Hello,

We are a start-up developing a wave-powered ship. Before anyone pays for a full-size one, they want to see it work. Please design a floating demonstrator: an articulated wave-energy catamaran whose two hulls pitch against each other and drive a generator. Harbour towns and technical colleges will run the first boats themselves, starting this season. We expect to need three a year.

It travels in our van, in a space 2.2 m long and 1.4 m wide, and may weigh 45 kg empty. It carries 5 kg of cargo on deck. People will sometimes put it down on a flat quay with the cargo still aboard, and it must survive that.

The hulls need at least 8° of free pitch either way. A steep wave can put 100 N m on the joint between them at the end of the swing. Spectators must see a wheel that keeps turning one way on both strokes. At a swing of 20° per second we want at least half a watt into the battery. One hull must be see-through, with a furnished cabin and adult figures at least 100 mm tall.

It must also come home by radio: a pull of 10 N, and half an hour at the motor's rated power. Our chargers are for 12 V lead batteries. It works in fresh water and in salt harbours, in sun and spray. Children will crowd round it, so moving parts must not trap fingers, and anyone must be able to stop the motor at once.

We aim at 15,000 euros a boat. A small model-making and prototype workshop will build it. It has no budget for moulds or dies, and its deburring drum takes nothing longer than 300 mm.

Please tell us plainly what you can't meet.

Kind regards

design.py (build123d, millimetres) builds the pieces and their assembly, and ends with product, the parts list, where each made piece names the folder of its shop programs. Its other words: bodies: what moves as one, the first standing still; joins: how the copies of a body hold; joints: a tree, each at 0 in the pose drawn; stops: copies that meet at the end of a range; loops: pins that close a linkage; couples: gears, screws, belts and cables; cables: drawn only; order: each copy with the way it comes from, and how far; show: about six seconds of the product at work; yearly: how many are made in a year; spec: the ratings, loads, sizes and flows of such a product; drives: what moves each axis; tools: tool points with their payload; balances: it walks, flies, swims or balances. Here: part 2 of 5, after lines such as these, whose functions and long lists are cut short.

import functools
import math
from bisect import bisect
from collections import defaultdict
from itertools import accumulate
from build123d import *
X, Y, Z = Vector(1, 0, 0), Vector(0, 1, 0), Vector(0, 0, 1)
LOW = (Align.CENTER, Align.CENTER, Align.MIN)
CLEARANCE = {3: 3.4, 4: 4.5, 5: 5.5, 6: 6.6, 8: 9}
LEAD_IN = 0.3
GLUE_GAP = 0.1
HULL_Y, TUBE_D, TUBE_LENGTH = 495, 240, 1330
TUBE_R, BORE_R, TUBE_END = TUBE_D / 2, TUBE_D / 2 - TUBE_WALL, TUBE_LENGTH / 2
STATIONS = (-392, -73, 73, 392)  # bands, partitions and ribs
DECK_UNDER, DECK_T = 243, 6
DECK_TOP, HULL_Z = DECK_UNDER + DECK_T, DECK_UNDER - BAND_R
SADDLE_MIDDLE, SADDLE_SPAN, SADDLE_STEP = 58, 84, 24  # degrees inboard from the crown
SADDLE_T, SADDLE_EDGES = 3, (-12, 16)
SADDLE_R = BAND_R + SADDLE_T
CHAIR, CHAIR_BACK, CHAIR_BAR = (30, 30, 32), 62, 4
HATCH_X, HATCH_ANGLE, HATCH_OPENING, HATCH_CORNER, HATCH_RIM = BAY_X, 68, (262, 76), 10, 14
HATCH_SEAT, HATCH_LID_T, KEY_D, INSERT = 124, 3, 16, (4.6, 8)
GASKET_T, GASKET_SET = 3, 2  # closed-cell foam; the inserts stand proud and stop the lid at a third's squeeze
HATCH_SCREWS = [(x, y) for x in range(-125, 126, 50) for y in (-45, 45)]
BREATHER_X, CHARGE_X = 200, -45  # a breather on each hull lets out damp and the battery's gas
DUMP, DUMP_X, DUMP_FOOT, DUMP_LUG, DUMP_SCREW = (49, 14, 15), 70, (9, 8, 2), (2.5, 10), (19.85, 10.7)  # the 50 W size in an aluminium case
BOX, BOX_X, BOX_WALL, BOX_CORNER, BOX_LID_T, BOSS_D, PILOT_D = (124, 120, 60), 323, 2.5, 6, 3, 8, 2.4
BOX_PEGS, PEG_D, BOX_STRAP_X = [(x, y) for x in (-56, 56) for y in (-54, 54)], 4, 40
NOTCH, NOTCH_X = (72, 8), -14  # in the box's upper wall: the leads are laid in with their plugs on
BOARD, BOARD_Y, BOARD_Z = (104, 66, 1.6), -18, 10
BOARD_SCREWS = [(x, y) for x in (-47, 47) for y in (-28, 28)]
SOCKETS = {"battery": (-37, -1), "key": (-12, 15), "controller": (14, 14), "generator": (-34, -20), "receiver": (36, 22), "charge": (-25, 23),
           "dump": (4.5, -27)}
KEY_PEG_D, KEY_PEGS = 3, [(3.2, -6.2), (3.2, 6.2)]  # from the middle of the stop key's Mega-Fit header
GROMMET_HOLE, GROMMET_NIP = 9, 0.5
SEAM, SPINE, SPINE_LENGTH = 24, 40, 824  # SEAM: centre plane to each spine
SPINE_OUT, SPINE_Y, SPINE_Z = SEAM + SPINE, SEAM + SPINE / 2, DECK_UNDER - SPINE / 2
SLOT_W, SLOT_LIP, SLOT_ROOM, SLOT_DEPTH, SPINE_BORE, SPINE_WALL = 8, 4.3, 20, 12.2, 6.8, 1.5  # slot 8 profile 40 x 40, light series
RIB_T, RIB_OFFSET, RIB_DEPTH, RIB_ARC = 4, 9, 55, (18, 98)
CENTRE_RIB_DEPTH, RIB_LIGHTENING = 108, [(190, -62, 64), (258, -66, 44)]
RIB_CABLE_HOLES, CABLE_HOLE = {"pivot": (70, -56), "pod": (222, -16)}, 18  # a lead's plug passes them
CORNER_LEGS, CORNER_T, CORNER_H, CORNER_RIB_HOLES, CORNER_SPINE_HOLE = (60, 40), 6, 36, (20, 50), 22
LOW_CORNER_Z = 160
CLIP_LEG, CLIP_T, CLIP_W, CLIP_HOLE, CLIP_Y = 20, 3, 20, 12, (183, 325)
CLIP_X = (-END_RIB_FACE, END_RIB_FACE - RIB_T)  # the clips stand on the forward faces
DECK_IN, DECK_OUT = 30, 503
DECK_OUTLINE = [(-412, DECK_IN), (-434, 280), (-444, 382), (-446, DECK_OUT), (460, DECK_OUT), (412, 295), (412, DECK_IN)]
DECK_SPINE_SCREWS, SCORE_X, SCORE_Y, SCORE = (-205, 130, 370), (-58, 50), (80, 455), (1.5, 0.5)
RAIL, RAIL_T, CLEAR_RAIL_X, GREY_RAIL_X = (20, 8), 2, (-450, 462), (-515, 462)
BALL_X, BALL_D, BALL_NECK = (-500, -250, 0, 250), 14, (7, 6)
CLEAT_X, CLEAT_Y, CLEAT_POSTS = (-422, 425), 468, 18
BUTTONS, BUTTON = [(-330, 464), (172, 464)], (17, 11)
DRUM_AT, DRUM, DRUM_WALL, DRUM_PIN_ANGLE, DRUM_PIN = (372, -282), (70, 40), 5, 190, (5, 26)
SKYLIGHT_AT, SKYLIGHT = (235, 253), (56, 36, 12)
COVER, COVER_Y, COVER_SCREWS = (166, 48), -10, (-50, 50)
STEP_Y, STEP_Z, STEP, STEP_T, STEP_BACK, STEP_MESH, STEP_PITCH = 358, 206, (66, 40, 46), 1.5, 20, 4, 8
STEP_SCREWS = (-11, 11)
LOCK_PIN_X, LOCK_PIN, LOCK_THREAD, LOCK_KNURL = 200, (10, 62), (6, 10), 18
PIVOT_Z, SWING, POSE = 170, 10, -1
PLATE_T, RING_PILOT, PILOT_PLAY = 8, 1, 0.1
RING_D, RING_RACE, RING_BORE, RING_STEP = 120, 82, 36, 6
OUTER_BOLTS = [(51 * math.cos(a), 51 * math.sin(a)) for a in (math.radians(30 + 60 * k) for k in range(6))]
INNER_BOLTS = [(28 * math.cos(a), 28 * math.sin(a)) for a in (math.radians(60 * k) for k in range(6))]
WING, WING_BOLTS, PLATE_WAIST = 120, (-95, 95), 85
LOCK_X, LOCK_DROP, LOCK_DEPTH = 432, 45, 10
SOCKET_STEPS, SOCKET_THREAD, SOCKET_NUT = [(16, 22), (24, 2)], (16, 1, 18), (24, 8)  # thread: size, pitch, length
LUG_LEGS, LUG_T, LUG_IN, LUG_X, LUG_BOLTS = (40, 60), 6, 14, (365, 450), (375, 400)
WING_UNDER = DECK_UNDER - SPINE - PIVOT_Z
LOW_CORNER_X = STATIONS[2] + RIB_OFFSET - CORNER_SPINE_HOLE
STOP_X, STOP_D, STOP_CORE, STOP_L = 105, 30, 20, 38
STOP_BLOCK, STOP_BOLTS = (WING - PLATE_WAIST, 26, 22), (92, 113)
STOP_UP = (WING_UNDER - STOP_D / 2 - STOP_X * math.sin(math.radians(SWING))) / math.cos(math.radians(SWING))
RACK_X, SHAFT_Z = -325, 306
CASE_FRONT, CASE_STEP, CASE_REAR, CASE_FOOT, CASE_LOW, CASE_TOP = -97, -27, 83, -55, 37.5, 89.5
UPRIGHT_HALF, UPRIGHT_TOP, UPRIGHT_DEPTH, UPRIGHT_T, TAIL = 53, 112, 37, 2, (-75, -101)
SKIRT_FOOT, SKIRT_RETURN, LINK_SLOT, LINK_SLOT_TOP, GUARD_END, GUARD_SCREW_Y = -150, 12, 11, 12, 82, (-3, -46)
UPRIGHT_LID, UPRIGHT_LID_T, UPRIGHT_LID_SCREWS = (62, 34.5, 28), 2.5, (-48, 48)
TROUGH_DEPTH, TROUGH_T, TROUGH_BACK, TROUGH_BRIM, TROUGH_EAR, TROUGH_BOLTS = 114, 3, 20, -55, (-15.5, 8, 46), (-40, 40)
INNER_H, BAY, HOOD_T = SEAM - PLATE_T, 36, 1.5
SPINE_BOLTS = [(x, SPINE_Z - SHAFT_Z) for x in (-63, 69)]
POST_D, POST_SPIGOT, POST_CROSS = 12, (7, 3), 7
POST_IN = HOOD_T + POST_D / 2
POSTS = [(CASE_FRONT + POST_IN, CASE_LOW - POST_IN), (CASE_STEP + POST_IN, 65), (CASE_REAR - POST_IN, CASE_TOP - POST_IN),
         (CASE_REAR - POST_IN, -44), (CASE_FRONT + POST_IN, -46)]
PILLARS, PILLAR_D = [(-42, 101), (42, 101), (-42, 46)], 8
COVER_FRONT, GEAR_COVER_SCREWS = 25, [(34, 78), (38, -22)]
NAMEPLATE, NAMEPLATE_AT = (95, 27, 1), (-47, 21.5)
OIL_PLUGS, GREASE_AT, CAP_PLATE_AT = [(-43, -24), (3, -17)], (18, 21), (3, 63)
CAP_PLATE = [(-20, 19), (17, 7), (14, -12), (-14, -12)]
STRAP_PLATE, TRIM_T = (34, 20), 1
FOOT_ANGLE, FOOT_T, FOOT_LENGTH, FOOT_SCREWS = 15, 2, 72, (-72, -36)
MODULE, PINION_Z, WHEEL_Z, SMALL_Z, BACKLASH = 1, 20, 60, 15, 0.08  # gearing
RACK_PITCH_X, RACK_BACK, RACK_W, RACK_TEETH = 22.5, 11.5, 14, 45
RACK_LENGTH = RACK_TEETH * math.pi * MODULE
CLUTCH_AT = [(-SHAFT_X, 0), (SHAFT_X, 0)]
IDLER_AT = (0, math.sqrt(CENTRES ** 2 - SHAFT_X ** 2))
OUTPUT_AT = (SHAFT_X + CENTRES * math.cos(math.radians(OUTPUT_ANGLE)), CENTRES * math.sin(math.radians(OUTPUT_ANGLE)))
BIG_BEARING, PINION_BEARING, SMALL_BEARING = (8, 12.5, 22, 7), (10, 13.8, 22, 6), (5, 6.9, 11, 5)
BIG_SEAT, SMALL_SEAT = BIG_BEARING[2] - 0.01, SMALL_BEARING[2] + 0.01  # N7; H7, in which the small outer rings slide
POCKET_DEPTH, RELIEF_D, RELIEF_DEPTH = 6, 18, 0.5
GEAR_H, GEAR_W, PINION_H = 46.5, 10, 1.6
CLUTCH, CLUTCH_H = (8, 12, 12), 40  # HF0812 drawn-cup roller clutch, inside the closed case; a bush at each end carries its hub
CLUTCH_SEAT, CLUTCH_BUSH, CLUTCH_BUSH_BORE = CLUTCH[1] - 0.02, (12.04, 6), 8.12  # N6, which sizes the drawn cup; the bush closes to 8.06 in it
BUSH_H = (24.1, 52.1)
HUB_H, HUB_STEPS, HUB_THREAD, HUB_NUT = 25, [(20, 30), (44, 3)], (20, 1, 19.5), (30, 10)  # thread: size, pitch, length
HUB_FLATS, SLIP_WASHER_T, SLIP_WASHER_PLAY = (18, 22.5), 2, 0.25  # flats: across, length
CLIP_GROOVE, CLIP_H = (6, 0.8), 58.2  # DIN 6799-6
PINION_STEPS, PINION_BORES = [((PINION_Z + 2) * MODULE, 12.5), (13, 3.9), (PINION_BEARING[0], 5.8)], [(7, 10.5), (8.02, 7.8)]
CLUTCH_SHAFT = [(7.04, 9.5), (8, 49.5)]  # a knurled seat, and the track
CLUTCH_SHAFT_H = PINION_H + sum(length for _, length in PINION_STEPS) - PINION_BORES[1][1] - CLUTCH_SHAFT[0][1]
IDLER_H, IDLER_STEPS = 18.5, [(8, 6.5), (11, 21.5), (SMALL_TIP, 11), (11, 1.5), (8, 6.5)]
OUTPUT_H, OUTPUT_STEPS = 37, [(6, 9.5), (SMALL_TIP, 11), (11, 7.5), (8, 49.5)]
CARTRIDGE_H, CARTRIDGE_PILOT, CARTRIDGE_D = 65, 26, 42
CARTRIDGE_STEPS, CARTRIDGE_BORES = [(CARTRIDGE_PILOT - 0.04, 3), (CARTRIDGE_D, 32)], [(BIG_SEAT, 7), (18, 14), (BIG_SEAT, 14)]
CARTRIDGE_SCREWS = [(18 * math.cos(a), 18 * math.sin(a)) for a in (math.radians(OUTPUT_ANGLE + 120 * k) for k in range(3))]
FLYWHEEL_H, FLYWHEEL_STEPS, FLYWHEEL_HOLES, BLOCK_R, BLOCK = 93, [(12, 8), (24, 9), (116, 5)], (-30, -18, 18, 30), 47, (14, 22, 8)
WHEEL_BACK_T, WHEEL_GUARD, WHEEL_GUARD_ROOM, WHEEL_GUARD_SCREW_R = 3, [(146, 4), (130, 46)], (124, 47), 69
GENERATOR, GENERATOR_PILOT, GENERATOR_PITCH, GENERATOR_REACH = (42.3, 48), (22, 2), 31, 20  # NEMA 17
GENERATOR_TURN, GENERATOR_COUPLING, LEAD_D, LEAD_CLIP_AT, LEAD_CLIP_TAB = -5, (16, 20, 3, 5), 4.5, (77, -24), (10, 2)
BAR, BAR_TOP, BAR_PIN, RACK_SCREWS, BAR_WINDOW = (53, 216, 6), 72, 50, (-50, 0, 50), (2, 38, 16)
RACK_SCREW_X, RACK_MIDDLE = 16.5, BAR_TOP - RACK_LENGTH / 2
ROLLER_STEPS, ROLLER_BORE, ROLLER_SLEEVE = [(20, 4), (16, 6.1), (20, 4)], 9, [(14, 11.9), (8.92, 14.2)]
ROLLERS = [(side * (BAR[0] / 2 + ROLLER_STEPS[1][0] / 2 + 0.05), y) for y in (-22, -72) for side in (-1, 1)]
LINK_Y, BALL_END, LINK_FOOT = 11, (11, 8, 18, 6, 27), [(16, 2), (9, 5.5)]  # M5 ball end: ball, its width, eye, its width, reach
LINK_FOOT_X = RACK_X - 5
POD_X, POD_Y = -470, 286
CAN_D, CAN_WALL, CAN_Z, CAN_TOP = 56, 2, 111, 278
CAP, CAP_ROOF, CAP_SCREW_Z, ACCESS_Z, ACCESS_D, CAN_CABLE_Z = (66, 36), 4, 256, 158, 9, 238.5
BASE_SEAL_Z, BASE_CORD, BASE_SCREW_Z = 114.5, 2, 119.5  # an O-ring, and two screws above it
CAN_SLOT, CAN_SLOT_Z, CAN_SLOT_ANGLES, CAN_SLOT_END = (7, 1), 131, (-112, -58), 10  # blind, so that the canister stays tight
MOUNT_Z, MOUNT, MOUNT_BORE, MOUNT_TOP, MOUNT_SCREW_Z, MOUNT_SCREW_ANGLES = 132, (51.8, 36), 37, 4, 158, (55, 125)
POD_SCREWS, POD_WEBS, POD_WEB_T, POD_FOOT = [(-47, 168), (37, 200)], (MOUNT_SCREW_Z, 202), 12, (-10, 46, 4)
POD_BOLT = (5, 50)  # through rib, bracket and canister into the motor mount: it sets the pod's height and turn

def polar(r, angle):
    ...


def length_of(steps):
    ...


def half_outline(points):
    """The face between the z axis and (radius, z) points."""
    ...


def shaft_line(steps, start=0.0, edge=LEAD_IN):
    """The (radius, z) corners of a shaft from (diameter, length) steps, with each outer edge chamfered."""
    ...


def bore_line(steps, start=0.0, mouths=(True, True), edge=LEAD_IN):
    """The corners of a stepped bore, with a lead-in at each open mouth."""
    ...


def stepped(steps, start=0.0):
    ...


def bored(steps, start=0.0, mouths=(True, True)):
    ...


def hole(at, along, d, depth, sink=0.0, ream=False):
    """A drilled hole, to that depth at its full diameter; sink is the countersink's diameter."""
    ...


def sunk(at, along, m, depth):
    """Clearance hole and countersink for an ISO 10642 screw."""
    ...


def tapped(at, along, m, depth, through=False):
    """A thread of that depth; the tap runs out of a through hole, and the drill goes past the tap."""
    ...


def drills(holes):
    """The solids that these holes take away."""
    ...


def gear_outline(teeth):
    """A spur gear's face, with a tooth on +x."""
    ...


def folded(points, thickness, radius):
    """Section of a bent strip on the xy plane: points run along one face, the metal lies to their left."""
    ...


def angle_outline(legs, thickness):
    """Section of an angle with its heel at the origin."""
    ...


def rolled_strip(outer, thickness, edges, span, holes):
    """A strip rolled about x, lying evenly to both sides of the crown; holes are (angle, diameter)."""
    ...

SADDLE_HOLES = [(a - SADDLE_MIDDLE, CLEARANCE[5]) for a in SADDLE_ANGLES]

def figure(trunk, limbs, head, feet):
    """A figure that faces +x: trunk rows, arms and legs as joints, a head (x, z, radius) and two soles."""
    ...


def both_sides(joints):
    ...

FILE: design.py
def make_man():
    trunk = [(58, 6, 11), (66, 7, 12), (78, 6.5, 10.5), (92, 7.5, 13), (101, 5.5, 13), (105, 3.5, 6)]
    limbs = both_sides([(0, 5.5, 62, 5.4), (1, 7, 35, 4.6), (0, 8, 5, 3)]) + both_sides([(0, 13, 98, 3.8), (-1, 17, 79, 3), (3, 17, 60, 2.3)])
    return figure(trunk, limbs, (1, 115, 7.5), [(3, -8), (3, 8)])


def make_woman():
    trunk = [(56, 5.5, 9.5), (63, 6.5, 10.5), (74, 5, 7.5), (86, 6.5, 9.5), (93, 4.5, 10.5), (97, 3, 5)]
    limbs = both_sides([(0, 5.2, 59, 4.4), (1, 6.5, 33, 3.4), (0, 8, 5, 2.4)]) + [
        [(0, -10, 91, 2.9), (-1, -14, 74, 2.4), (2, -14, 57, 1.9)], [(0, 10, 91, 2.9), (4, 21, 80, 2.4), (7, 29, 95, 1.9)]]
    return figure(trunk, limbs, (0.5, 107, 7.5), [(3, -8), (3, 8)])


def make_girl():
    """She sits on the chair."""
    seat = CHAIR[2]
    trunk = [(seat, 6, 9), (seat + 8, 7.5, 10.5), (seat + 20, 5.5, 8), (seat + 32, 6.5, 9.5), (seat + 40, 4.5, 10), (seat + 44, 3, 5)]
    limbs = both_sides([(2, 5, seat + 6, 4.6), (25, 6, seat + 5, 3.6), (33, 7, 5, 2.4)]) + both_sides([(0, 10, seat + 38, 2.9), (4, 14, seat + 23, 2.4), (19, 12, seat + 15, 1.9)])
    return figure(trunk, limbs, (0, seat + 57, 11), [(36, -7), (36, 7)])


def make_child():
    trunk = [(42, 5, 8), (48, 5.5, 9), (57, 5, 7.5), (66, 5.5, 9), (72, 4, 9), (75, 3, 4.5)]
    limbs = both_sides([(0, 4.6, 45, 3.7), (1, 5, 25, 3.1), (0, 5.5, 5, 2.3)]) + both_sides([(0, 8.6, 70, 2.6), (8, 12, 60, 2.2), (21, 10, 62, 1.8)])
    return figure(trunk, limbs, (0.5, 84, 6.5), [(3, -5.5), (3, 5.5)])


def make_dolphin():
    """A toy dolphin on a stand; it faces +x."""
    with BuildPart() as toy:
        with BuildSketch(Plane.XZ.shift_origin((0, 0, 42))):
            with BuildLine():
                side = Spline((-34, 0), (-24, 5), (-6, 12), (12, 13), (24, 8), (34, 0))
                Line(side @ 1, side @ 0)
            make_face()
        revolve(axis=Axis((0, 0, 42), X))
        with BuildSketch(Plane.XZ):
            Polygon((-8, 50), (8, 50), (-8, 70), (-11, 70), align=None)
            Polygon((-30, 41), (-22, 43), (-32, 62), (-36, 62), align=None)
        extrude(amount=1.25, both=True)
        Cylinder(3, 36, align=LOW)
        Cylinder(14, 3, align=LOW)
    return toy.part


# ================================================================ hatch and electronics box
def hatch_plate(thickness, opening, holes):
    with BuildPart() as plate:
        with BuildSketch():
            RectangleRounded(*(size + 2 * HATCH_RIM for size in HATCH_OPENING), HATCH_CORNER + 4)
            if opening:
                RectangleRounded(*HATCH_OPENING, HATCH_CORNER, mode=Mode.SUBTRACT)
            for x, y, d in holes:
                with Locations((x, y)):
                    Circle(d / 2, mode=Mode.SUBTRACT)
        extrude(amount=thickness)
    return plate.part


def make_hatch_frame():
    """Its seat is at z = 0, and its underside follows the tube."""
    blank = hatch_plate(-TUBE_R / 4, True, [])
    with BuildPart() as frame:
        add(blank)
        with Locations((0, 0, -HATCH_SEAT)):
            Cylinder(TUBE_R + GLUE_GAP, 2 * HATCH_OPENING[0], rotation=(0, 90, 0), mode=Mode.SUBTRACT)
        with BuildSketch(), Locations(*HATCH_SCREWS):
            Circle(INSERT[0] / 2 + GLUE_GAP)
        extrude(amount=GASKET_SET - INSERT[1], mode=Mode.SUBTRACT)
    return frame.part


def make_hatch_gasket():
    return hatch_plate(GASKET_T, True, [(x, y, INSERT[0] + 0.4) for x, y in HATCH_SCREWS])


DUMP_SCREWS = [(way * DUMP_SCREW[0], way * DUMP_SCREW[1]) for way in (-1, 1)]
LID_THREADS = [tapped((DUMP_X + x, -y, 0), Z, 3, HATCH_LID_T, through=True) for x, y in DUMP_SCREWS]


def make_hatch_lid():
    blank = hatch_plate(HATCH_LID_T, False, [(0, 0, KEY_D + 0.3), (CHARGE_X, 0, KEY_D + 0.3), *((x, y, CLEARANCE[3]) for x, y in HATCH_SCREWS)])
    with BuildPart() as lid:
        add(blank)
        add(drills(LID_THREADS), mode=Mode.SUBTRACT)
    return lid.part


def make_box():
    """Its lid sits on four pegs under the strap, and comes off through the hatch without a tool."""
    with BuildPart() as box:
        with BuildSketch():
            RectangleRounded(*BOX[:2], BOX_CORNER)
        extrude(amount=BOX[2])
        with BuildSketch(Plane.XY.offset(BOX_WALL)):
            RectangleRounded(BOX[0] - 2 * BOX_WALL, BOX[1] - 2 * BOX_WALL, BOX_CORNER - BOX_WALL)
        extrude(amount=BOX[2], mode=Mode.SUBTRACT)
        with Locations(*BOX_PEGS):
            Cylinder(BOSS_D / 2, BOX[2], align=LOW)
            Cylinder(PEG_D / 2, BOX[2] + BOX_LID_T, align=LOW)
        with Locations(*((x, y + BOARD_Y) for x, y in BOARD_SCREWS)):
            Cylinder(BOSS_D / 2, BOARD_Z, align=LOW)
            with Locations((0, 0, 1.5)):
                Cylinder(PILOT_D / 2, BOARD_Z, align=LOW, mode=Mode.SUBTRACT)
        with BuildSketch(Plane.XZ.offset(BOX[1] / 2)), Locations((NOTCH_X, BOX[2])):
            RectangleRounded(NOTCH[0], 2 * NOTCH[1], 2)
        extrude(amount=-BOX_WALL, mode=Mode.SUBTRACT)
    return box.part


def make_box_lid():
    with BuildPart() as lid:
        with BuildSketch():
            RectangleRounded(*BOX[:2], BOX_CORNER)
            with Locations(*BOX_PEGS):
                Circle(PEG_D / 2 + 0.3, mode=Mode.SUBTRACT)
        extrude(amount=BOX_LID_T)
    return lid.part


def make_power_board():
    with BuildPart() as board:
        with BuildSketch():
            Rectangle(*BOARD[:2])
            with Locations(*BOARD_SCREWS):
                Circle(1.6, mode=Mode.SUBTRACT)
            with Locations(SOCKETS["key"]), Locations(*KEY_PEGS):
                Circle(KEY_PEG_D / 2, mode=Mode.SUBTRACT)
        extrude(amount=BOARD[2])
    return board.part


# ================================================================ half frames and decks
def spine_section():
    """Outline and voids of the slot profile."""
    face, mouth, room = SPINE / 2, SLOT_W / 2, SLOT_ROOM / 2
    near, far, floor = room + SPINE_WALL, face - SPINE_WALL, face - SLOT_DEPTH
    half = [(mouth, face), (mouth, face - SLOT_LIP), (room, face - SLOT_LIP), (room, near), (floor - SPINE_WALL, floor)]
    side = [(face - 1, face), *half, *((-x, y) for x, y in half[::-1]), (1 - face, face)]
    turns = [lambda x, y: (x, y), lambda x, y: (-y, x), lambda x, y: (-x, -y), lambda x, y: (y, -x)]
    voids = [[turn(x, y) for x, y in ((near, near), (far, near), (far, far), (near, far))] for turn in turns]
    return [turn(x, y) for turn in turns for x, y in side], voids + [[polar(SPINE_BORE / 2, 22.5 * k) for k in range(16)]]


def make_spine():
    outline, voids = spine_section()
    with BuildPart() as spine:
        with BuildSketch(Plane.YZ):
            Polygon(*outline, align=None)
            for void in voids:
                Polygon(*void, align=None, mode=Mode.SUBTRACT)
        extrude(amount=SPINE_LENGTH / 2, both=True)
    return spine.part


def on_rib(y, z):
    """A rib's origin is its top corner at the spine; +x runs outboard."""
    return y - SPINE_OUT, z - DECK_UNDER


def rib(inner_edge, round_holes, threads):
    hull = Vector(on_rib(HULL_Y, HULL_Z))
    tip, middle, heel = (hull + Vector(polar(SADDLE_R, 90 + a)) for a in (RIB_ARC[0], SADDLE_MIDDLE, RIB_ARC[1]))
    corner = [(x, SPINE_Z - DECK_UNDER, CLEARANCE[5]) for x in CORNER_RIB_HOLES]
    with BuildPart() as plate:
        with BuildSketch():
            with BuildLine():
                Polyline(tip, (tip.X, 0), (0, 0), *inner_edge, heel)
                ThreePointArc(heel, middle, tip)
            make_face()
            for x, y, d in corner + round_holes:
                with Locations((x, y)):
                    Circle(d / 2, mode=Mode.SUBTRACT)
        extrude(amount=RIB_T)
        if threads:
            add(drills(threads), mode=Mode.SUBTRACT)
    return plate.part


def rib_threads(spots):
    return [tapped((*on_rib(y, z), RIB_T), -Z, 4, RIB_T, through=True) for y, z in [*((y, DECK_UNDER - CLIP_HOLE) for y in CLIP_Y), *spots]]


STEP_SCREW_Z = STEP_Z + STEP_BACK - 7
END_RIB_HOLES = rib_threads([(STEP_Y + y, STEP_SCREW_Z) for y in STEP_SCREWS])
POD_RIB_HOLES = rib_threads([(POD_Y + y, z) for y, z in POD_SCREWS])


def make_end_rib():
    return rib([(0, -RIB_DEPTH)], [], END_RIB_HOLES)


def make_pod_rib():
    bolt = (*on_rib(POD_Y, MOUNT_SCREW_Z), CLEARANCE[POD_BOLT[0]])
    return rib([(0, -RIB_DEPTH)], [(*RIB_CABLE_HOLES["pod"], CABLE_HOLE), bolt], POD_RIB_HOLES)


def make_centre_rib():
    """It reaches under the spine to the pivot plate"""
    low = [(*on_rib(SEAM + x, LOW_CORNER_Z), CLEARANCE[5]) for x in CORNER_RIB_HOLES]
    cables = [(*at, CABLE_HOLE) for at in RIB_CABLE_HOLES.values()]
    return rib([(0, -SPINE - 0.5), (0.5 - SPINE, -SPINE - 0.5), (0.5 - SPINE, -CENTRE_RIB_DEPTH)], low + cables + RIB_LIGHTENING, [])


def make_saddle():
    return rolled_strip(SADDLE_R, SADDLE_T, SADDLE_EDGES, SADDLE_SPAN, SADDLE_HOLES)


CORNER_HOLES = [tapped((x, 0, 0), Y, 5, CORNER_T, through=True) for x in CORNER_RIB_HOLES] + [hole((0, CORNER_SPINE_HOLE, 0), X, CLEARANCE[6], CORNER_T + 1)]


def angle_piece(legs, thickness, span, holes):
    with BuildPart() as piece:
        extrude(Pos(0, 0, span[0]) * angle_outline(legs, thickness), span[1] - span[0], Z)
        add(drills(holes), mode=Mode.SUBTRACT)
    return piece.part


def make_corner_bracket():
    return angle_piece(CORNER_LEGS, CORNER_T, (-CORNER_H / 2, CORNER_H / 2), CORNER_HOLES)


CLIP_HOLES = [tapped((CLIP_HOLE, 0, 0), Y, 4, CLIP_T, through=True), hole((0, CLIP_HOLE, 0), X, CLEARANCE[4], CLIP_T + 1)]


def make_deck_clip():
    return angle_piece((CLIP_LEG, CLIP_LEG), CLIP_T, (-CLIP_W / 2, CLIP_W / 2), CLIP_HOLES)


DRUM_PIN_AT = tuple(Vector(DRUM_AT) + Vector(polar(DRUM[0] / 2 + DRUM_PIN[0] / 2 + 0.5, DRUM_PIN_ANGLE)))[:2]


def deck_holes(side):
    """(x, y, diameter) of each hole in the deck on that side."""
    holes = [(x - CLIP_HOLE, y, CLEARANCE[4]) for x in CLIP_X for y in CLIP_Y] + [(x, SPINE_Y, CLEARANCE[5]) for x in DECK_SPINE_SCREWS]
    holes += [(x, HULL_Y, CLEARANCE[4]) for x in STATIONS] + [(x + way * CLEAT_POSTS / 2, CLEAT_Y, CLEARANCE[3]) for x in CLEAT_X for way in (-1, 1)]
    holes += [(x, HULL_Y, 6.5) for x in BALL_X[1:]] if side > 0 else [(LOCK_PIN_X, SPINE_Y, 11), (DRUM_PIN_AT[0], -DRUM_PIN_AT[1], DRUM_PIN[0] + 0.1)]
    return [(x, side * y, d) for x, y, d in holes]


def deck(side):
    with BuildPart() as panel:
        with BuildSketch() as outline:
            Polygon(*((x, side * y) for x, y in DECK_OUTLINE[::-side]), align=None)
            fillet(outline.vertices().group_by(Axis.Y)[0 if side > 0 else -1], 8)
            for x, y, d in deck_holes(side):
                with Locations((x, y)):
                    Circle(d / 2, mode=Mode.SUBTRACT)
        extrude(amount=DECK_T, dir=Z)
        with BuildSketch(Plane.XY.offset(DECK_T)), Locations(*((x, side * sum(SCORE_Y) / 2) for x in SCORE_X)):
            SlotCenterToCenter(SCORE_Y[1] - SCORE_Y[0], SCORE[0], rotation=90)
        extrude(amount=-SCORE[1], mode=Mode.SUBTRACT)
    return panel.part


def make_clear_deck():
    return deck(-1)


def make_grey_deck():
    return deck(1)


RAIL_SCREW = DECK_OUT + RAIL_T - HULL_Y
CLEAR_RAIL_HOLES = [hole((RAIL_SCREW, 0, -x), Y, CLEARANCE[4], RAIL_T + 1) for x in STATIONS]
GREY_RAIL_HOLES = [hole((RAIL_SCREW, 0, x), Y, CLEARANCE[m], RAIL_T + 1) for spots, m in ((STATIONS, 4), (BALL_X, 3)) for x in spots]
CLEAR_RAIL_SPAN = (-CLEAR_RAIL_X[1], -CLEAR_RAIL_X[0])


def make_clear_rail():
    return angle_piece(RAIL, RAIL_T, CLEAR_RAIL_SPAN, CLEAR_RAIL_HOLES)


def make_grey_rail():
    return angle_piece(RAIL, RAIL_T, GREY_RAIL_X, GREY_RAIL_HOLES)


BALL_THREAD = tapped((0, 0, 0), Z, 3, 7.5)
BALL_CENTRE = BALL_NECK[1] + math.sqrt(BALL_D ** 2 - BALL_NECK[0] ** 2) / 2


def make_ball_knob():
    with BuildPart() as knob:
        with BuildSketch(Plane.XZ):
            with BuildLine():
                Polyline((0, BALL_CENTRE + BALL_D / 2), (0, 0), (BALL_NECK[0] / 2, 0), (BALL_NECK[0] / 2, BALL_NECK[1]))
                ThreePointArc((BALL_NECK[0] / 2, BALL_NECK[1]), (BALL_D / 2, BALL_CENTRE), (0, BALL_CENTRE + BALL_D / 2))
            make_face()
        revolve(axis=Axis.Z)
        add(drills([BALL_THREAD]), mode=Mode.SUBTRACT)
    return knob.part


BUTTON_LINE = shaft_line([BUTTON], edge=1)


def make_deck_button():
    with BuildPart() as button:
        revolve(half_outline(BUTTON_LINE), Axis.Z)
    return button.part


DRUM_LINE, DRUM_ROOM = shaft_line([DRUM], edge=1), bore_line([(DRUM[0] - 2 * DRUM_WALL, DRUM[1] - DRUM_WALL)], mouths=(True, False))
DRUM_HOLES = [hole((*polar(DRUM[0] / 2, DRUM_PIN_ANGLE - 10), 24), (*polar(-1, DRUM_PIN_ANGLE - 10), 0), 10, DRUM_WALL + 2)]


def make_deck_drum():
    with BuildPart() as drum:
        revolve(half_outline(DRUM_LINE), Axis.Z)
        revolve(half_outline(DRUM_ROOM), Axis.Z, mode=Mode.SUBTRACT)
        add(drills(DRUM_HOLES), mode=Mode.SUBTRACT)
    return drum.part


def make_skylight():
    """A small sloping hatch with an overhanging lid."""
    length, width, height = SKYLIGHT
    with BuildPart() as hatch:
        with BuildSketch(Plane.YZ):
            Polygon((2 - width / 2, 0), (width / 2 - 2, 0), (width / 2 - 2, 2), (2 - width / 2, height - 2), align=None)
        extrude(amount=length / 2 - 2, both=True)
        with BuildSketch(Plane.YZ):
            Polygon((-width / 2, height - 2), (width / 2, 1), (width / 2, 3), (-width / 2, height), align=None)
        extrude(amount=length / 2, both=True)
    return hatch.part


def make_seam_cover():
    with BuildPart() as cover:
        with BuildSketch():
            RectangleRounded(*COVER, 3)
            with Locations(*((x, PLATE_T / 2 - SEAM - COVER_Y) for x in COVER_SCREWS)):
                Circle(CLEARANCE[3] / 2, mode=Mode.SUBTRACT)
        extrude(amount=DECK_T)
    return cover.part


STEP_PATH = [(-STEP[0], -STEP[2]), (-STEP[0], 0), (-STEP_T, 0), (-STEP_T, STEP_BACK)]
STEP_ACROSS = [STEP_PITCH * (k - 1.5) for k in range(4)]
STEP_TREAD = [-STEP[0] + 12 + STEP_PITCH * k for k in range(6)]
STEP_RISER = [-12 - STEP_PITCH * k for k in range(4)]


def make_step():
    """A perforated boarding step; x and y are the boat's x and z."""
    with BuildPart() as step:
        extrude(folded(STEP_PATH[::-1], STEP_T, STEP_T), STEP[1] / 2, Z, both=True)
        with BuildSketch(Plane.XZ), Locations(*((x, z) for x in STEP_TREAD for z in STEP_ACROSS)):
            Rectangle(STEP_MESH, STEP_MESH, rotation=45)
        extrude(amount=2 * STEP_T, both=True, mode=Mode.SUBTRACT)
        with BuildSketch(Plane.YZ.offset(-STEP[0])), Locations(*((y, z) for y in STEP_RISER for z in STEP_ACROSS)):
            Rectangle(STEP_MESH, STEP_MESH, rotation=45)
        extrude(amount=2 * STEP_T, both=True, mode=Mode.SUBTRACT)
        with BuildSketch(Plane.YZ), Locations(*((STEP_SCREW_Z - STEP_Z, z) for z in STEP_SCREWS)):
            Circle(CLEARANCE[4] / 2)
        extrude(amount=-STEP_T, mode=Mode.SUBTRACT)
    return step.part


LOCK_RELIEF = (4.6, 2)
LOCK_LINE = shaft_line([(LOCK_THREAD[0], LOCK_THREAD[1] - LOCK_RELIEF[1]), LOCK_RELIEF, LOCK_PIN], -LOCK_THREAD[1], edge=0.8)


def make_lock_pin():
    """Its upper end is knurled; afloat it stands on the deck."""
    with BuildPart() as pin:
        revolve(half_outline(LOCK_LINE), Axis.Z)
    return pin.part


# ================================================================ hull pivot
def pivot_plate(outline, pilot, round_holes, holes):
    """The origin is on the pivot's axis, in the face against the spine."""
    with BuildPart() as plate:
        with BuildSketch() as sketch:
            Polygon(*outline, *((-x, y) for x, y in outline[::-1]), align=None)
            fillet(sketch.vertices(), 4)
            for x, y, d in [(0, 0, RING_BORE), *round_holes]:
                with Locations((x, y)):
                    Circle(d / 2, mode=Mode.SUBTRACT)
        extrude(amount=PLATE_T)
        with Locations((0, 0, PLATE_T - RING_PILOT)):
            Cylinder((pilot + PILOT_PLAY) / 2, RING_PILOT, align=LOW, mode=Mode.SUBTRACT)
        add(drills(holes), mode=Mode.SUBTRACT)
    return plate.part


STOP_BOLTS_X = [way * x for way in (-1, 1) for x in STOP_BOLTS]
WING_HOLES, STOP_HOLES = ([hole((x, SPINE_Z - PIVOT_Z, 0), Z, CLEARANCE[6], PLATE_T + 1) for x in bolts] for bolts in (WING_BOLTS, STOP_BOLTS_X))
LOW_CORNER_BOLTS = [(way * LOW_CORNER_X, LOW_CORNER_Z - PIVOT_Z) for way in (-1, 1)]
OUTER_RACE_HOLES = WING_HOLES + [tapped((*at, 0), Z, 6, PLATE_T, through=True) for at in OUTER_BOLTS + LOW_CORNER_BOLTS] + [
    tapped((x, DECK_TOP - PIVOT_Z, PLATE_T / 2), -Y, 3, 8) for x in COVER_SCREWS]
INNER_RACE_HOLES = STOP_HOLES + [tapped((*at, 0), Z, 6, PLATE_T, through=True) for at in LOW_CORNER_BOLTS] + [
    hole((*at, 0), Z, CLEARANCE[6], PLATE_T + 1) for at in INNER_BOLTS]


def make_outer_race_plate():
    outline = [(40, -66), (WING, -16), (WING, DECK_TOP - PIVOT_Z)]
    return pivot_plate(outline, RING_D, [(way * STOP_X, STOP_UP, CLEARANCE[8]) for way in (-1, 1)], OUTER_RACE_HOLES)


def make_inner_race_plate():
    outline = [(36, -48), (PLATE_WAIST, -26), (PLATE_WAIST, WING_UNDER), (WING, WING_UNDER), (WING, WING_UNDER + SPINE)]
    return pivot_plate(outline, RING_RACE, [], INNER_RACE_HOLES)


STOP_BLOCK_X = (PLATE_WAIST + WING) / 2
STOP_BLOCK_HOLES = [hole((x - STOP_BLOCK_X, SPINE / 2, 0), Z, CLEARANCE[6], STOP_BLOCK[2] + 1) for x in STOP_BOLTS]


def make_stop_block():
    """Its face y = 0 meets the sleeve."""
    with BuildPart() as block:
        Box(*STOP_BLOCK, align=(Align.CENTER, Align.MIN, Align.MIN))
        add(drills(STOP_BLOCK_HOLES), mode=Mode.SUBTRACT)
    return block.part


STOP_STEPS, STOP_THREAD = [(STOP_CORE, STOP_L)], tapped((0, 0, 0), Z, 8, 19.5)


def make_stop_post():
    with BuildPart() as post:
        revolve(stepped(STOP_STEPS), Axis.Z)
        add(drills([STOP_THREAD]), mode=Mode.SUBTRACT)
    return post.part


def lug_holes(side, d):
    """A lug's x runs outboard and its y down."""
    return [hole((0, LOCK_DROP, -side * LOCK_X), X, d, LUG_T + 1), *(hole((SPINE_Y - LUG_IN, 0, -side * x), Y, CLEARANCE[6], LUG_T + 1) for x in LUG_BOLTS)]


PIN_LUG_HOLES, SOCKET_LUG_HOLES = lug_holes(-1, LOCK_PIN[0] + 0.3), lug_holes(1, SOCKET_THREAD[0] + 0.25)
SOCKET_LUG_SPAN = (-LUG_X[1], -LUG_X[0])


def make_pin_lug():
    return angle_piece(LUG_LEGS, LUG_T, LUG_X, PIN_LUG_HOLES)


def make_socket_lug():
    return angle_piece(LUG_LEGS, LUG_T, SOCKET_LUG_SPAN, SOCKET_LUG_HOLES)


SOCKET_BORES = [(LOCK_THREAD[0], length_of(SOCKET_STEPS) - LOCK_DEPTH), (LOCK_PIN[0] + 0.1, LOCK_DEPTH)]


def make_lock_socket():
    """A nut draws its flange against the lug; behind the lock pin's seat it is tapped for the pin's tip."""
    with BuildPart() as socket:
        revolve(stepped(SOCKET_STEPS), Axis.Z)
        revolve(bored(SOCKET_BORES, mouths=(False, True)), Axis.Z, mode=Mode.SUBTRACT)
    return socket.part

def plain_tube(outside, inside, length):
    with BuildPart() as tube:
        with BuildSketch():
            Circle(outside / 2)
            Circle(inside / 2, mode=Mode.SUBTRACT)
        extrude(amount=length)
    return tube.part


def make_stop_sleeve():
    return plain_tube(STOP_D, STOP_CORE, STOP_L)


# ================================================================ converter
def beside_output(spots):
    return [(OUTPUT_AT[0] + x, OUTPUT_AT[1] + y) for x, y in spots]


SHAFT_SEATS = [*CLUTCH_AT, IDLER_AT]
INNER_OUTLINE = [(CASE_FRONT, CASE_FOOT), (TAIL[0], CASE_FOOT), TAIL, (CASE_REAR, TAIL[1]), (CASE_REAR, CASE_TOP), (UPRIGHT_HALF, CASE_TOP),
                 (UPRIGHT_HALF, UPRIGHT_TOP), (-UPRIGHT_HALF, UPRIGHT_TOP), (-UPRIGHT_HALF, CASE_LOW), (CASE_FRONT, CASE_LOW)]
OUTER_OUTLINE = [(CASE_FRONT, CASE_FOOT), (CASE_REAR, CASE_FOOT), (CASE_REAR, CASE_TOP), (CASE_STEP, CASE_TOP), (CASE_STEP, CASE_LOW), (CASE_FRONT, CASE_LOW)]
# Seats are (x, y, diameter, depth), cut from the face that looks into the gear bay.
COMMON_SEATS = [(x, y, BIG_SEAT, POCKET_DEPTH) for x, y in SHAFT_SEATS] + [(x, y, POST_SPIGOT[0], POST_SPIGOT[1] + 0.2) for x, y in POSTS]
# The inner plate's reliefs go through, so that an anvil can back each inner ring and shaft; the sealed bearings close them
INNER_SEATS = COMMON_SEATS + [(x, y, RELIEF_D, PLATE_T) for x, y in SHAFT_SEATS] + [(*OUTPUT_AT, GENERATOR_PILOT[0], PLATE_T)]
OUTER_SEATS = COMMON_SEATS + [(x, y, RELIEF_D, POCKET_DEPTH + RELIEF_DEPTH) for x, y in SHAFT_SEATS] + [(*OUTPUT_AT, CARTRIDGE_PILOT, PLATE_T)]
GENERATOR_SCREWS = beside_output([polar(GENERATOR_PITCH / math.sqrt(2), GENERATOR_TURN + 45 + 90 * k) for k in range(4)])
LEAD_CLIP_SCREW = (LEAD_CLIP_AT[0] - LEAD_CLIP_TAB[0], LEAD_CLIP_AT[1])
GUARD_SCREWS = [(LEAD_CLIP_SCREW[0], y) for y in GUARD_SCREW_Y]
FOOT_SCREW_Y = CASE_FOOT + 7
INNER_HOLES = ([sunk((*at, 0), Z, 4, PLATE_T) for at in POSTS] + [tapped((*at, 0), Z, 5, PLATE_T, through=True) for at in ROLLERS]
               + [tapped((*at, 0), Z, 4, PLATE_T, through=True) for at in [*PILLARS, *GUARD_SCREWS, LEAD_CLIP_SCREW]]
               + [hole((*at, 0), Z, CLEARANCE[m], PLATE_T + 1) for spots, m in ((SPINE_BOLTS, 6), (GENERATOR_SCREWS, 3)) for at in spots]
               + [tapped((x, UPRIGHT_TOP, PLATE_T / 2), -Y, 3, 8) for x in UPRIGHT_LID_SCREWS])
OUTER_HOLES = ([sunk((*at, PLATE_T), -Z, 4, PLATE_T) for at in POSTS] + [sunk((*at, 0), Z, 3, PLATE_T + 1) for at in beside_output(CARTRIDGE_SCREWS)]
               + [tapped((*at, PLATE_T), -Z, m, PLATE_T, through=True) for spots, m in
                  ((GEAR_COVER_SCREWS + OIL_PLUGS + [CAP_PLATE_AT, GREASE_AT], 4), ([(x, FOOT_SCREW_Y) for x in FOOT_SCREWS], 3)) for at in spots])


def gear_plate(outline, seats, bay_face, holes):
    with BuildPart() as plate:
        with BuildSketch() as sketch:
            Polygon(*outline, align=None)
            fillet(sketch.vertices(), 1)
        extrude(amount=PLATE_T)
        for x, y, d, depth in seats:
            with Locations(Plane((x, y, bay_face), z_dir=-Z if bay_face else Z)):
                Cylinder(d / 2, depth, align=LOW, mode=Mode.SUBTRACT)
                if d > RELIEF_D or d == POST_SPIGOT[0]:
                    Cone(d / 2 + LEAD_IN, d / 2 - LEAD_IN, 2 * LEAD_IN, align=LOW, mode=Mode.SUBTRACT)
        add(drills(holes), mode=Mode.SUBTRACT)
    return plate.part


def make_inner_plate():
    return gear_plate(INNER_OUTLINE, INNER_SEATS, PLATE_T, INNER_HOLES)


def make_outer_plate():
    return gear_plate(OUTER_OUTLINE, OUTER_SEATS, 0, OUTER_HOLES)


POST_STEPS = [(POST_SPIGOT[0] - 0.02, POST_SPIGOT[1]), (POST_D, BAY), (POST_SPIGOT[0] - 0.02, POST_SPIGOT[1])]
POST_THREADS = [tapped((0, 0, -POST_SPIGOT[1]), Z, 4, 8.2), tapped((0, 0, BAY + POST_SPIGOT[1]), -Z, 4, 8.2)]
POST_HOLES = [tapped((POST_D / 2, 0, BAY / 2 + way * POST_CROSS), -X, 3, POST_D, through=True) for way in (-1, 1)]


def make_post():
    with BuildPart() as post:
        revolve(stepped(POST_STEPS, -POST_SPIGOT[1]), Axis.Z)
        add(drills(POST_THREADS + POST_HOLES), mode=Mode.SUBTRACT)
    return post.part


HOOD_W = BAY - 0.6
# The low hood goes on as the case's floor; both hoods are bedded in sealant
LOW_HOOD_PATH = [(CASE_STEP - 0.3, CASE_LOW), (CASE_FRONT, CASE_LOW), (CASE_FRONT, CASE_FOOT), (CASE_REAR - HOOD_T - 0.3, CASE_FOOT)]
HIGH_HOOD_PATH = [(CASE_REAR, CASE_FOOT), (CASE_REAR, CASE_TOP), (CASE_STEP, CASE_TOP), (CASE_STEP, CASE_LOW - HOOD_T)]
POST_FACING = [Y, -X, X, X, X]  # the way each post's cross holes look
HOOD_SCREWS = [Vector(at) + way * POST_IN for at, way in zip(POSTS[:4], POST_FACING)]
LOW_HOOD_HOLES, HIGH_HOOD_HOLES = ([hole(HOOD_SCREWS[k] + Z * way * POST_CROSS, -POST_FACING[k], CLEARANCE[3], HOOD_T + 0.2) for k in posts for way in (-1, 1)]
                                   for posts in ([0], [1, 2, 3]))


def hood(path, holes):
    with BuildPart() as sheet:
        extrude(folded(path, HOOD_T, HOOD_T), HOOD_W / 2, Z, both=True)
        add(drills(holes), mode=Mode.SUBTRACT)
    return sheet.part


def make_low_hood():
    return hood(LOW_HOOD_PATH, LOW_HOOD_HOLES)


def make_high_hood():
    return hood(HIGH_HOOD_PATH, HIGH_HOOD_HOLES)


UPRIGHT_WINDOW = (26, 7, 58)  # for the generator: front, foot, top
BACK_HALF, LINK_ARC_AT, LINK_ARC = UPRIGHT_HALF - 2 * UPRIGHT_T, (-RACK_X, PIVOT_Z - SHAFT_Z), math.hypot(LINK_FOOT_X, SPINE_Z - PIVOT_Z)
# Flanges are (side, foot, top, depth, toe); a toe is bent outward again, to lie on the inner plate.
UPRIGHT_FLANGES = [(-1, SKIRT_FOOT, CASE_FOOT, SKIRT_RETURN, 0), (-1, CASE_FOOT, UPRIGHT_TOP, UPRIGHT_DEPTH, 0), (1, UPRIGHT_WINDOW[2], UPRIGHT_TOP, UPRIGHT_DEPTH, 0)]
GUARD_FLANGES = [(1, SKIRT_FOOT, CASE_FOOT, SKIRT_RETURN, 0), (1, CASE_FOOT, UPRIGHT_WINDOW[1], UPRIGHT_DEPTH, GUARD_END - UPRIGHT_HALF)]
GUARD_HOLES = [*GUARD_SCREWS, LEAD_CLIP_SCREW]


def upright_back():
    """The upright's back and skirt between the bends, with the generator's window and the pillars' holes."""
    with BuildSketch() as back:
        with Locations((0, SKIRT_FOOT)):
            Rectangle(2 * BACK_HALF, LINK_SLOT_TOP - SKIRT_FOOT, align=(Align.CENTER, Align.MIN))
        with Locations(LINK_ARC_AT):
            Circle(LINK_ARC + LINK_SLOT / 2, mode=Mode.SUBTRACT)
        with Locations((0, LINK_SLOT_TOP)):
            Rectangle(2 * BACK_HALF, UPRIGHT_TOP - LINK_SLOT_TOP, align=(Align.CENTER, Align.MIN))
        with Locations(UPRIGHT_WINDOW[:2]):
            RectangleRounded(BACK_HALF, UPRIGHT_WINDOW[2] - UPRIGHT_WINDOW[1], 3, align=Align.MIN, mode=Mode.SUBTRACT)
        fillet(back.vertices().group_by(Axis.Y)[0].sort_by(Axis.X)[-1], 4)
        with Locations(*PILLARS):
            Circle(CLEARANCE[4] / 2, mode=Mode.SUBTRACT)
    return back.sketch


def guard_back():
    """What the upright's back leaves open under the generator, aft of the link's slot."""
    with BuildSketch() as back:
        with Locations((0, SKIRT_FOOT)):
            Rectangle(2 * BACK_HALF, UPRIGHT_WINDOW[1] - SKIRT_FOOT, align=(Align.CENTER, Align.MIN))
        with Locations(LINK_ARC_AT):
            Circle(LINK_ARC - LINK_SLOT / 2, mode=Mode.INTERSECT)
        fillet(back.vertices().sort_by(Axis.X)[:2], 4)
    return back.sketch


def flanged(back, flanges, toe_holes=()):
    """A bent sheet with its back at z = 0."""
    bend = 2 * UPRIGHT_T
    with BuildPart() as sheet:
        extrude(back, UPRIGHT_T, Z)
        for side, foot, top, depth, toe in flanges:
            end = [(bend, depth - UPRIGHT_T), (bend + toe, depth - UPRIGHT_T)] if toe else [(bend, depth)]
            place = Plane((side * BACK_HALF, top if side > 0 else foot, 0), x_dir=side * X, z_dir=-side * Y)
            extrude(place * folded([(-1, 0), (bend, 0), *end], UPRIGHT_T, UPRIGHT_T), top - foot, -side * Y)
        if toe_holes:
            add(drills([hole((*at, UPRIGHT_DEPTH), -Z, CLEARANCE[4], UPRIGHT_T + 1) for at in toe_holes]), mode=Mode.SUBTRACT)
    return sheet.part


def make_upright():
    """A channel over the rack, between its lid and the trough; its sides keep fingers from the pinions."""
    return flanged(upright_back(), UPRIGHT_FLANGES)


def make_seam_guard():
    return flanged(guard_back(), GUARD_FLANGES, GUARD_HOLES)


def make_upright_lid():
    """It stands on the upright, with room for the bar's top; y = 0 is the middle of the seam."""
    (length, width, height), t, back = UPRIGHT_LID, UPRIGHT_LID_T, UPRIGHT_DEPTH - INNER_H
    with BuildPart() as lid:
        with BuildSketch():
            with Locations((0, -SEAM)):
                Rectangle(2 * UPRIGHT_HALF, SEAM + back, align=(Align.CENTER, Align.MIN))
            with Locations(*((x, PLATE_T / 2 - SEAM) for x in UPRIGHT_LID_SCREWS)):
                Circle(CLEARANCE[3] / 2, mode=Mode.SUBTRACT)
        extrude(amount=t)
        with Locations((0, back, 0)):
            Box(length + 2 * t, width + 2 * t, height + t, align=(Align.CENTER, Align.MAX, Align.MIN))
        with Locations((0, back - t, 0)):
            Box(length, width, height, align=(Align.CENTER, Align.MAX, Align.MIN), mode=Mode.SUBTRACT)
    return lid.part


def make_bar_trough():
    """It hangs under the clear spine, whose underside is at z = 0; y = 0 is the middle of the seam."""
    length, t, (near, far, top) = 2 * UPRIGHT_HALF, TROUGH_T, TROUGH_EAR
    with BuildPart() as trough:
        with Locations((0, -SEAM, 0)):
            Box(length, SEAM + TROUGH_BACK, TROUGH_DEPTH, align=(Align.CENTER, Align.MIN, Align.MAX))
        with Locations((0, near, 0)):
            Box(length, far - near, top, align=(Align.CENTER, Align.MIN, Align.MIN))
        with Locations((0, t - SEAM, t - TROUGH_DEPTH)):
            Box(length - 2 * t, SEAM + TROUGH_BACK - 2 * t, TROUGH_DEPTH + top, align=(Align.CENTER, Align.MIN, Align.MIN), mode=Mode.SUBTRACT)
        with Locations((0, far, TROUGH_BRIM)):
            Box(length + 2, SEAM, 5 - TROUGH_BRIM, align=(Align.CENTER, Align.MIN, Align.MIN), mode=Mode.SUBTRACT)
        with Locations((0, -SEAM, 0)):
            Box(length, SPINE - 4, LUG_T, align=(Align.CENTER, Align.MAX, Align.MAX))
        with Locations(*((x, -SPINE_Y, 0) for x in TROUGH_BOLTS)):
            Cylinder(CLEARANCE[6] / 2, 3 * LUG_T, mode=Mode.SUBTRACT)
        with Locations(*((x, 0, -TROUGH_DEPTH) for x in (-30, 0, 30))):
            Cylinder(3, 3 * t, mode=Mode.SUBTRACT)
    return trough.part


def flat_plate(outline, thickness, holes, corner=1.5):
    with BuildPart() as plate:
        with BuildSketch() as sketch:
            Polygon(*outline, align=None)
            fillet(sketch.vertices(), corner)
            for x, y, d in holes:
                with Locations((x, y)):
                    Circle(d / 2, mode=Mode.SUBTRACT)
        extrude(amount=thickness, dir=Z)
    return plate.part


def oblong(length, width):
    return [(-length / 2, -width / 2), (length / 2, -width / 2), (length / 2, width / 2), (-length / 2, width / 2)]


def make_gear_cover():
    outline = [(COVER_FRONT, CASE_FOOT), (CASE_REAR, CASE_FOOT), (CASE_REAR, CASE_TOP + 1.5), (COVER_FRONT, CASE_TOP + 1.5)]
    return flat_plate(outline, PLATE_T, [(*OUTPUT_AT, CARTRIDGE_D + 0.6), *((x, y, CLEARANCE[4]) for x, y in GEAR_COVER_SCREWS)])


def make_nameplate():
    return flat_plate(oblong(*NAMEPLATE[:2]), NAMEPLATE[2], [])


def make_cap_plate():
    return flat_plate(CAP_PLATE[::-1], TRIM_T, [(0, 0, CLEARANCE[4])])


def make_strap_plate():
    return flat_plate(oblong(*STRAP_PLATE), TRIM_T, [(way * POST_CROSS, 0, CLEARANCE[3]) for way in (-1, 1)])


FOOT_HOLES = [hole((0, FOOT_SCREW_Y - CASE_FOOT + FOOT_T, x - CASE_FRONT), X, CLEARANCE[3], FOOT_T + 1) for x in FOOT_SCREWS]


def make_foot_angle():
    return angle_piece((FOOT_ANGLE, FOOT_ANGLE), FOOT_T, (0, FOOT_LENGTH), FOOT_HOLES)


def turned(steps, bores=(), holes=(), start=0.0, mouths=(True, True), edge=LEAD_IN):
    """A lathe piece along z from its steps, its bores and its other holes."""
    with BuildPart() as piece:
        revolve(half_outline(shaft_line(steps, start, edge)), Axis.Z)
        if bores:
            revolve(bored(bores, start, mouths), Axis.Z, mode=Mode.SUBTRACT)
        if holes:
            add(drills(holes), mode=Mode.SUBTRACT)
    return piece.part


def sleeve(steps, bore):
    """A spacer with a plain drilled bore."""
    return turned(steps, [(bore, length_of(steps))], mouths=(False, False))


PILLAR_STEPS = [(PILLAR_D, UPRIGHT_DEPTH - UPRIGHT_T)]
ROLLER_SLEEVE_BORE, LINK_FOOT_BORE = 5.3, 5.2  # a sleeve shifts on its screw, to set its roller to the bar


def make_pillar():
    return sleeve(PILLAR_STEPS, CLEARANCE[4])


BAR_HOLES = [sunk((way * RACK_SCREW_X, RACK_MIDDLE + y, -BAR[2]), Z, 3, BAR[2] + 1) for way in (-1, 1) for y in RACK_SCREWS] + [
    tapped((0, BAR_PIN, -BAR[2]), Z, 5, BAR[2], through=True)]


def make_rack_bar():
    """Its edges run in the rollers; the window clears the head of the link's lower screw"""
    with BuildPart() as bar:
        with BuildSketch():
            with Locations((0, BAR_TOP - BAR[1] / 2)):
                Rectangle(*BAR[:2])
            with Locations((BAR_WINDOW[0], SPINE_Z - SHAFT_Z)):
                SlotOverall(*BAR_WINDOW[1:], mode=Mode.SUBTRACT)
        extrude(amount=-BAR[2])
        add(drills(BAR_HOLES), mode=Mode.SUBTRACT)
    return bar.part


RACK_HOLES = [tapped((RACK_SCREW_X - RACK_PITCH_X, y, RACK_W / 2), -Z, 3, RACK_W, through=True) for y in RACK_SCREWS]


def make_rack():
    """The origin is on the pitch line, in the middle gap; the teeth point to +x"""
    pitch, slope = math.pi * MODULE, math.tan(math.radians(20))
    half = lambda height: pitch / 4 + BACKLASH / 2 + height * slope
    root, clear = -1.25 * MODULE, 1.1 * MODULE
    gap = [(root, -half(root)), (clear, -half(clear)), (clear, half(clear)), (root, half(root))]
    with BuildPart() as rack:
        with BuildSketch():
            with Locations((MODULE, 0)):
                Rectangle(RACK_PITCH_X + MODULE - RACK_BACK, RACK_LENGTH, align=(Align.MAX, Align.CENTER))
            with GridLocations(0, pitch, 1, RACK_TEETH):
                Polygon(*gap, align=None, mode=Mode.SUBTRACT)
        extrude(amount=RACK_W / 2, both=True)
        add(drills(RACK_HOLES), mode=Mode.SUBTRACT)
    return rack.part


ROLLER_LINE = shaft_line(ROLLER_STEPS, edge=0)


def make_roller():
    with BuildPart() as roller:
        revolve(half_outline(ROLLER_LINE), Axis.Z)
        revolve(bored([(ROLLER_BORE, length_of(ROLLER_STEPS))]), Axis.Z, mode=Mode.SUBTRACT)
    return roller.part


def make_roller_sleeve():
    return sleeve(ROLLER_SLEEVE, ROLLER_SLEEVE_BORE)


def make_link_foot():
    return sleeve(LINK_FOOT, LINK_FOOT_BORE)


BUSH_EDGE = 0.15


def make_clutch_bush():
    return turned([CLUTCH_BUSH], [(CLUTCH_BUSH_BORE, CLUTCH_BUSH[1])], mouths=(False, True), edge=BUSH_EDGE)


def geared(steps, bores=(), holes=()):
    """A lathe piece whose largest step is cut with teeth."""
    k = max(range(len(steps)), key=lambda i: steps[i][0])
    start, (tip, width) = length_of(steps[:k]), steps[k]
    blank, teeth = turned(steps, bores, holes), gear_outline(round(tip / MODULE) - 2)
    with BuildPart() as gear:
        add(blank)
        with BuildSketch(Plane.XY.offset(start)):
            Circle(tip)
            add(teeth, mode=Mode.SUBTRACT)
        extrude(amount=width, mode=Mode.SUBTRACT)
    return gear.part


CLUTCH_GROOVE_Z = CLIP_H - CLUTCH_SHAFT_H - 0.05
DRIVE_GEAR_STEPS, FLANGE_SUNK = [((WHEEL_Z + 2) * MODULE, GEAR_W)], GEAR_H + GEAR_W - HUB_H - HUB_STEPS[0][1]
GEAR_BORES = [(HUB_STEPS[0][0] + 0.1, GEAR_W - FLANGE_SUNK), (HUB_STEPS[1][0] + 0.5, FLANGE_SUNK)]
PINION_BORE_LINE = bore_line(PINION_BORES, length_of(PINION_STEPS) - length_of(PINION_BORES), (False, True))


def make_pinion():
    """Bronze, as it runs in the spray; the rack gets waterproof grease. Its hub turns in the sealed bearing and its bore is blind"""
    blank = geared(PINION_STEPS)
    with BuildPart() as pinion:
        add(blank)
        revolve(half_outline(PINION_BORE_LINE), Axis.Z, mode=Mode.SUBTRACT)
    return pinion.part


def make_clutch_shaft():
    """The clutch's hardened track. All of it lies in the pinion or in the closed, greased case"""
    blank = turned(CLUTCH_SHAFT)
    with BuildPart() as shaft:
        add(blank)
        with BuildSketch(Plane.XZ), Locations((CLIP_GROOVE[0] / 2, CLUTCH_GROOVE_Z)):
            Rectangle(2, CLIP_GROOVE[1], align=Align.MIN)
        revolve(axis=Axis.Z, mode=Mode.SUBTRACT)
    return shaft.part


HUB_BUSH_SEAT, HUB_GREASE_D = BUSH_H[0] + CLUTCH_BUSH[1] - HUB_H, 10
HUB_BORES = [(CLUTCH_SEAT, HUB_BUSH_SEAT), (HUB_GREASE_D, CLUTCH_H - HUB_H - HUB_BUSH_SEAT), (CLUTCH_SEAT, HUB_H + length_of(HUB_STEPS) - CLUTCH_H)]


def make_clutch_hub():
    """The clutch stands between a shoulder and the upper bush; the waist holds grease."""
    blank, (across, length), d = turned(HUB_STEPS, HUB_BORES), HUB_FLATS, HUB_STEPS[0][0]
    with BuildPart() as hub:
        add(blank)
        with GridLocations(0, across + d, 1, 2):
            Box(d, d, length, align=LOW, mode=Mode.SUBTRACT)
    return hub.part


def make_slip_washer():
    """Its bore has the hub's two flats."""
    with BuildPart() as washer:
        with BuildSketch() as bore:
            Circle((HUB_STEPS[0][0] + SLIP_WASHER_PLAY) / 2)
            Rectangle(HUB_STEPS[1][0], HUB_FLATS[0] + SLIP_WASHER_PLAY, mode=Mode.INTERSECT)
        Cylinder(HUB_STEPS[1][0] / 2, SLIP_WASHER_T, align=LOW)
        extrude(bore.sketch, SLIP_WASHER_T, mode=Mode.SUBTRACT)
    return washer.part


def make_drive_gear():
    return geared(DRIVE_GEAR_STEPS, GEAR_BORES)


def make_idler():
    return geared(IDLER_STEPS)


def make_output_shaft():
    return geared(OUTPUT_STEPS)


CARTRIDGE_HOLES = [tapped((*at, CARTRIDGE_STEPS[0][1]), Z, 3, 9.5) for at in CARTRIDGE_SCREWS]


def make_cartridge():
    return turned(CARTRIDGE_STEPS, CARTRIDGE_BORES, CARTRIDGE_HOLES)


FLYWHEEL_L, FLYWHEEL_T = length_of(FLYWHEEL_STEPS), FLYWHEEL_STEPS[2][1]
FLYWHEEL_SET = FLYWHEEL_STEPS[0][1] + 4
FLYWHEEL_DRILLED = [hole((x, 0, FLYWHEEL_L), -Z, 3, FLYWHEEL_T + 1) for x in FLYWHEEL_HOLES] + [
    tapped((BLOCK_R, y, FLYWHEEL_L), -Z, 3, FLYWHEEL_T, through=True) for y in (-5.5, 5.5)] + [
    tapped((0, FLYWHEEL_STEPS[1][0] / 2, FLYWHEEL_SET), -Y, 4, 8.6, through=True)]


def make_flywheel():
    return turned(FLYWHEEL_STEPS, [(BIG_BEARING[0], FLYWHEEL_L)], FLYWHEEL_DRILLED)


BLOCK_HOLES = [sunk((0, h["at"].Y, BLOCK[2]), -Z, 3, BLOCK[2] + 1) for h in FLYWHEEL_DRILLED if h["tap"] == 3]


def make_wheel_block():
    with BuildPart() as block:
        Box(*BLOCK, align=LOW)
        add(drills(BLOCK_HOLES), mode=Mode.SUBTRACT)
    return block.part


WHEEL_GUARD_SCREWS = [polar(WHEEL_GUARD_SCREW_R, a) for a in (0, 120, 240)]
WHEEL_BACK_HOLES = [(0, 0, CARTRIDGE_D + 0.6), *((x - OUTPUT_AT[0], y - OUTPUT_AT[1], d) for spots, d in
                                                 ((GEAR_COVER_SCREWS, CLEARANCE[4]), ([GREASE_AT], 13)) for x, y in spots)]
WHEEL_BACK_THREADS = [tapped((*at, WHEEL_BACK_T), -Z, 3, WHEEL_BACK_T, through=True) for at in WHEEL_GUARD_SCREWS]
# The last hole drains the guard at its lowest point
WHEEL_GUARD_HOLES = [hole((*at, WHEEL_GUARD[0][1]), -Z, CLEARANCE[3], WHEEL_GUARD[0][1] + 1) for at in WHEEL_GUARD_SCREWS] + [
    hole((0, -WHEEL_GUARD[1][0] / 2, 12), Y, 5, 4)]


def make_wheel_back():
    """It lies on the gear cover and closes the wheel's guard from behind."""
    with BuildPart() as plate:
        with BuildSketch():
            Circle(WHEEL_GUARD[0][0] / 2)
            for x, y, d in WHEEL_BACK_HOLES:
                with Locations((x, y)):
                    Circle(d / 2, mode=Mode.SUBTRACT)
        extrude(amount=WHEEL_BACK_T)
        add(drills(WHEEL_BACK_THREADS), mode=Mode.SUBTRACT)
    return plate.part


def make_wheel_guard():
    return turned(WHEEL_GUARD, [WHEEL_GUARD_ROOM], WHEEL_GUARD_HOLES, mouths=(True, False))


# ================================================================ propeller pod
# Plug and grommet are tight and the screws bedded in sealant; the can breathes under its cap's skirt, 175 above the water.
MOUNT_SCREWS = [*((a, 3) for a in MOUNT_SCREW_ANGLES), (0, POD_BOLT[0])]
CAN_SCREWS = [*((a, m, MOUNT_SCREW_Z) for a, m in MOUNT_SCREWS), *((a, 3, BASE_SCREW_Z) for a in MOUNT_SCREW_ANGLES)]
CAN_HOLES = [hole((-CAN_D / 2, 0, ACCESS_Z - CAN_Z), X, ACCESS_D, CAN_WALL + 2), hole((CAN_D / 2, 0, CAN_CABLE_Z - CAN_Z), -X, GROMMET_HOLE, CAN_WALL + 2),
             *(hole((*polar(CAN_D / 2, a), z - CAN_Z), (*polar(-1, a), 0), CLEARANCE[m], CAN_WALL + 1) for a, m, z in CAN_SCREWS)]
CAN_BORE, CAN_L, CAN_SLOT_R = CAN_D - 2 * CAN_WALL, CAN_TOP - CAN_Z, CAN_D / 2 - CAN_SLOT[1] + CAN_SLOT_END
CAN_BORE_LINE = bore_line([(CAN_BORE, CAN_L)], mouths=(True, False), edge=0.8)
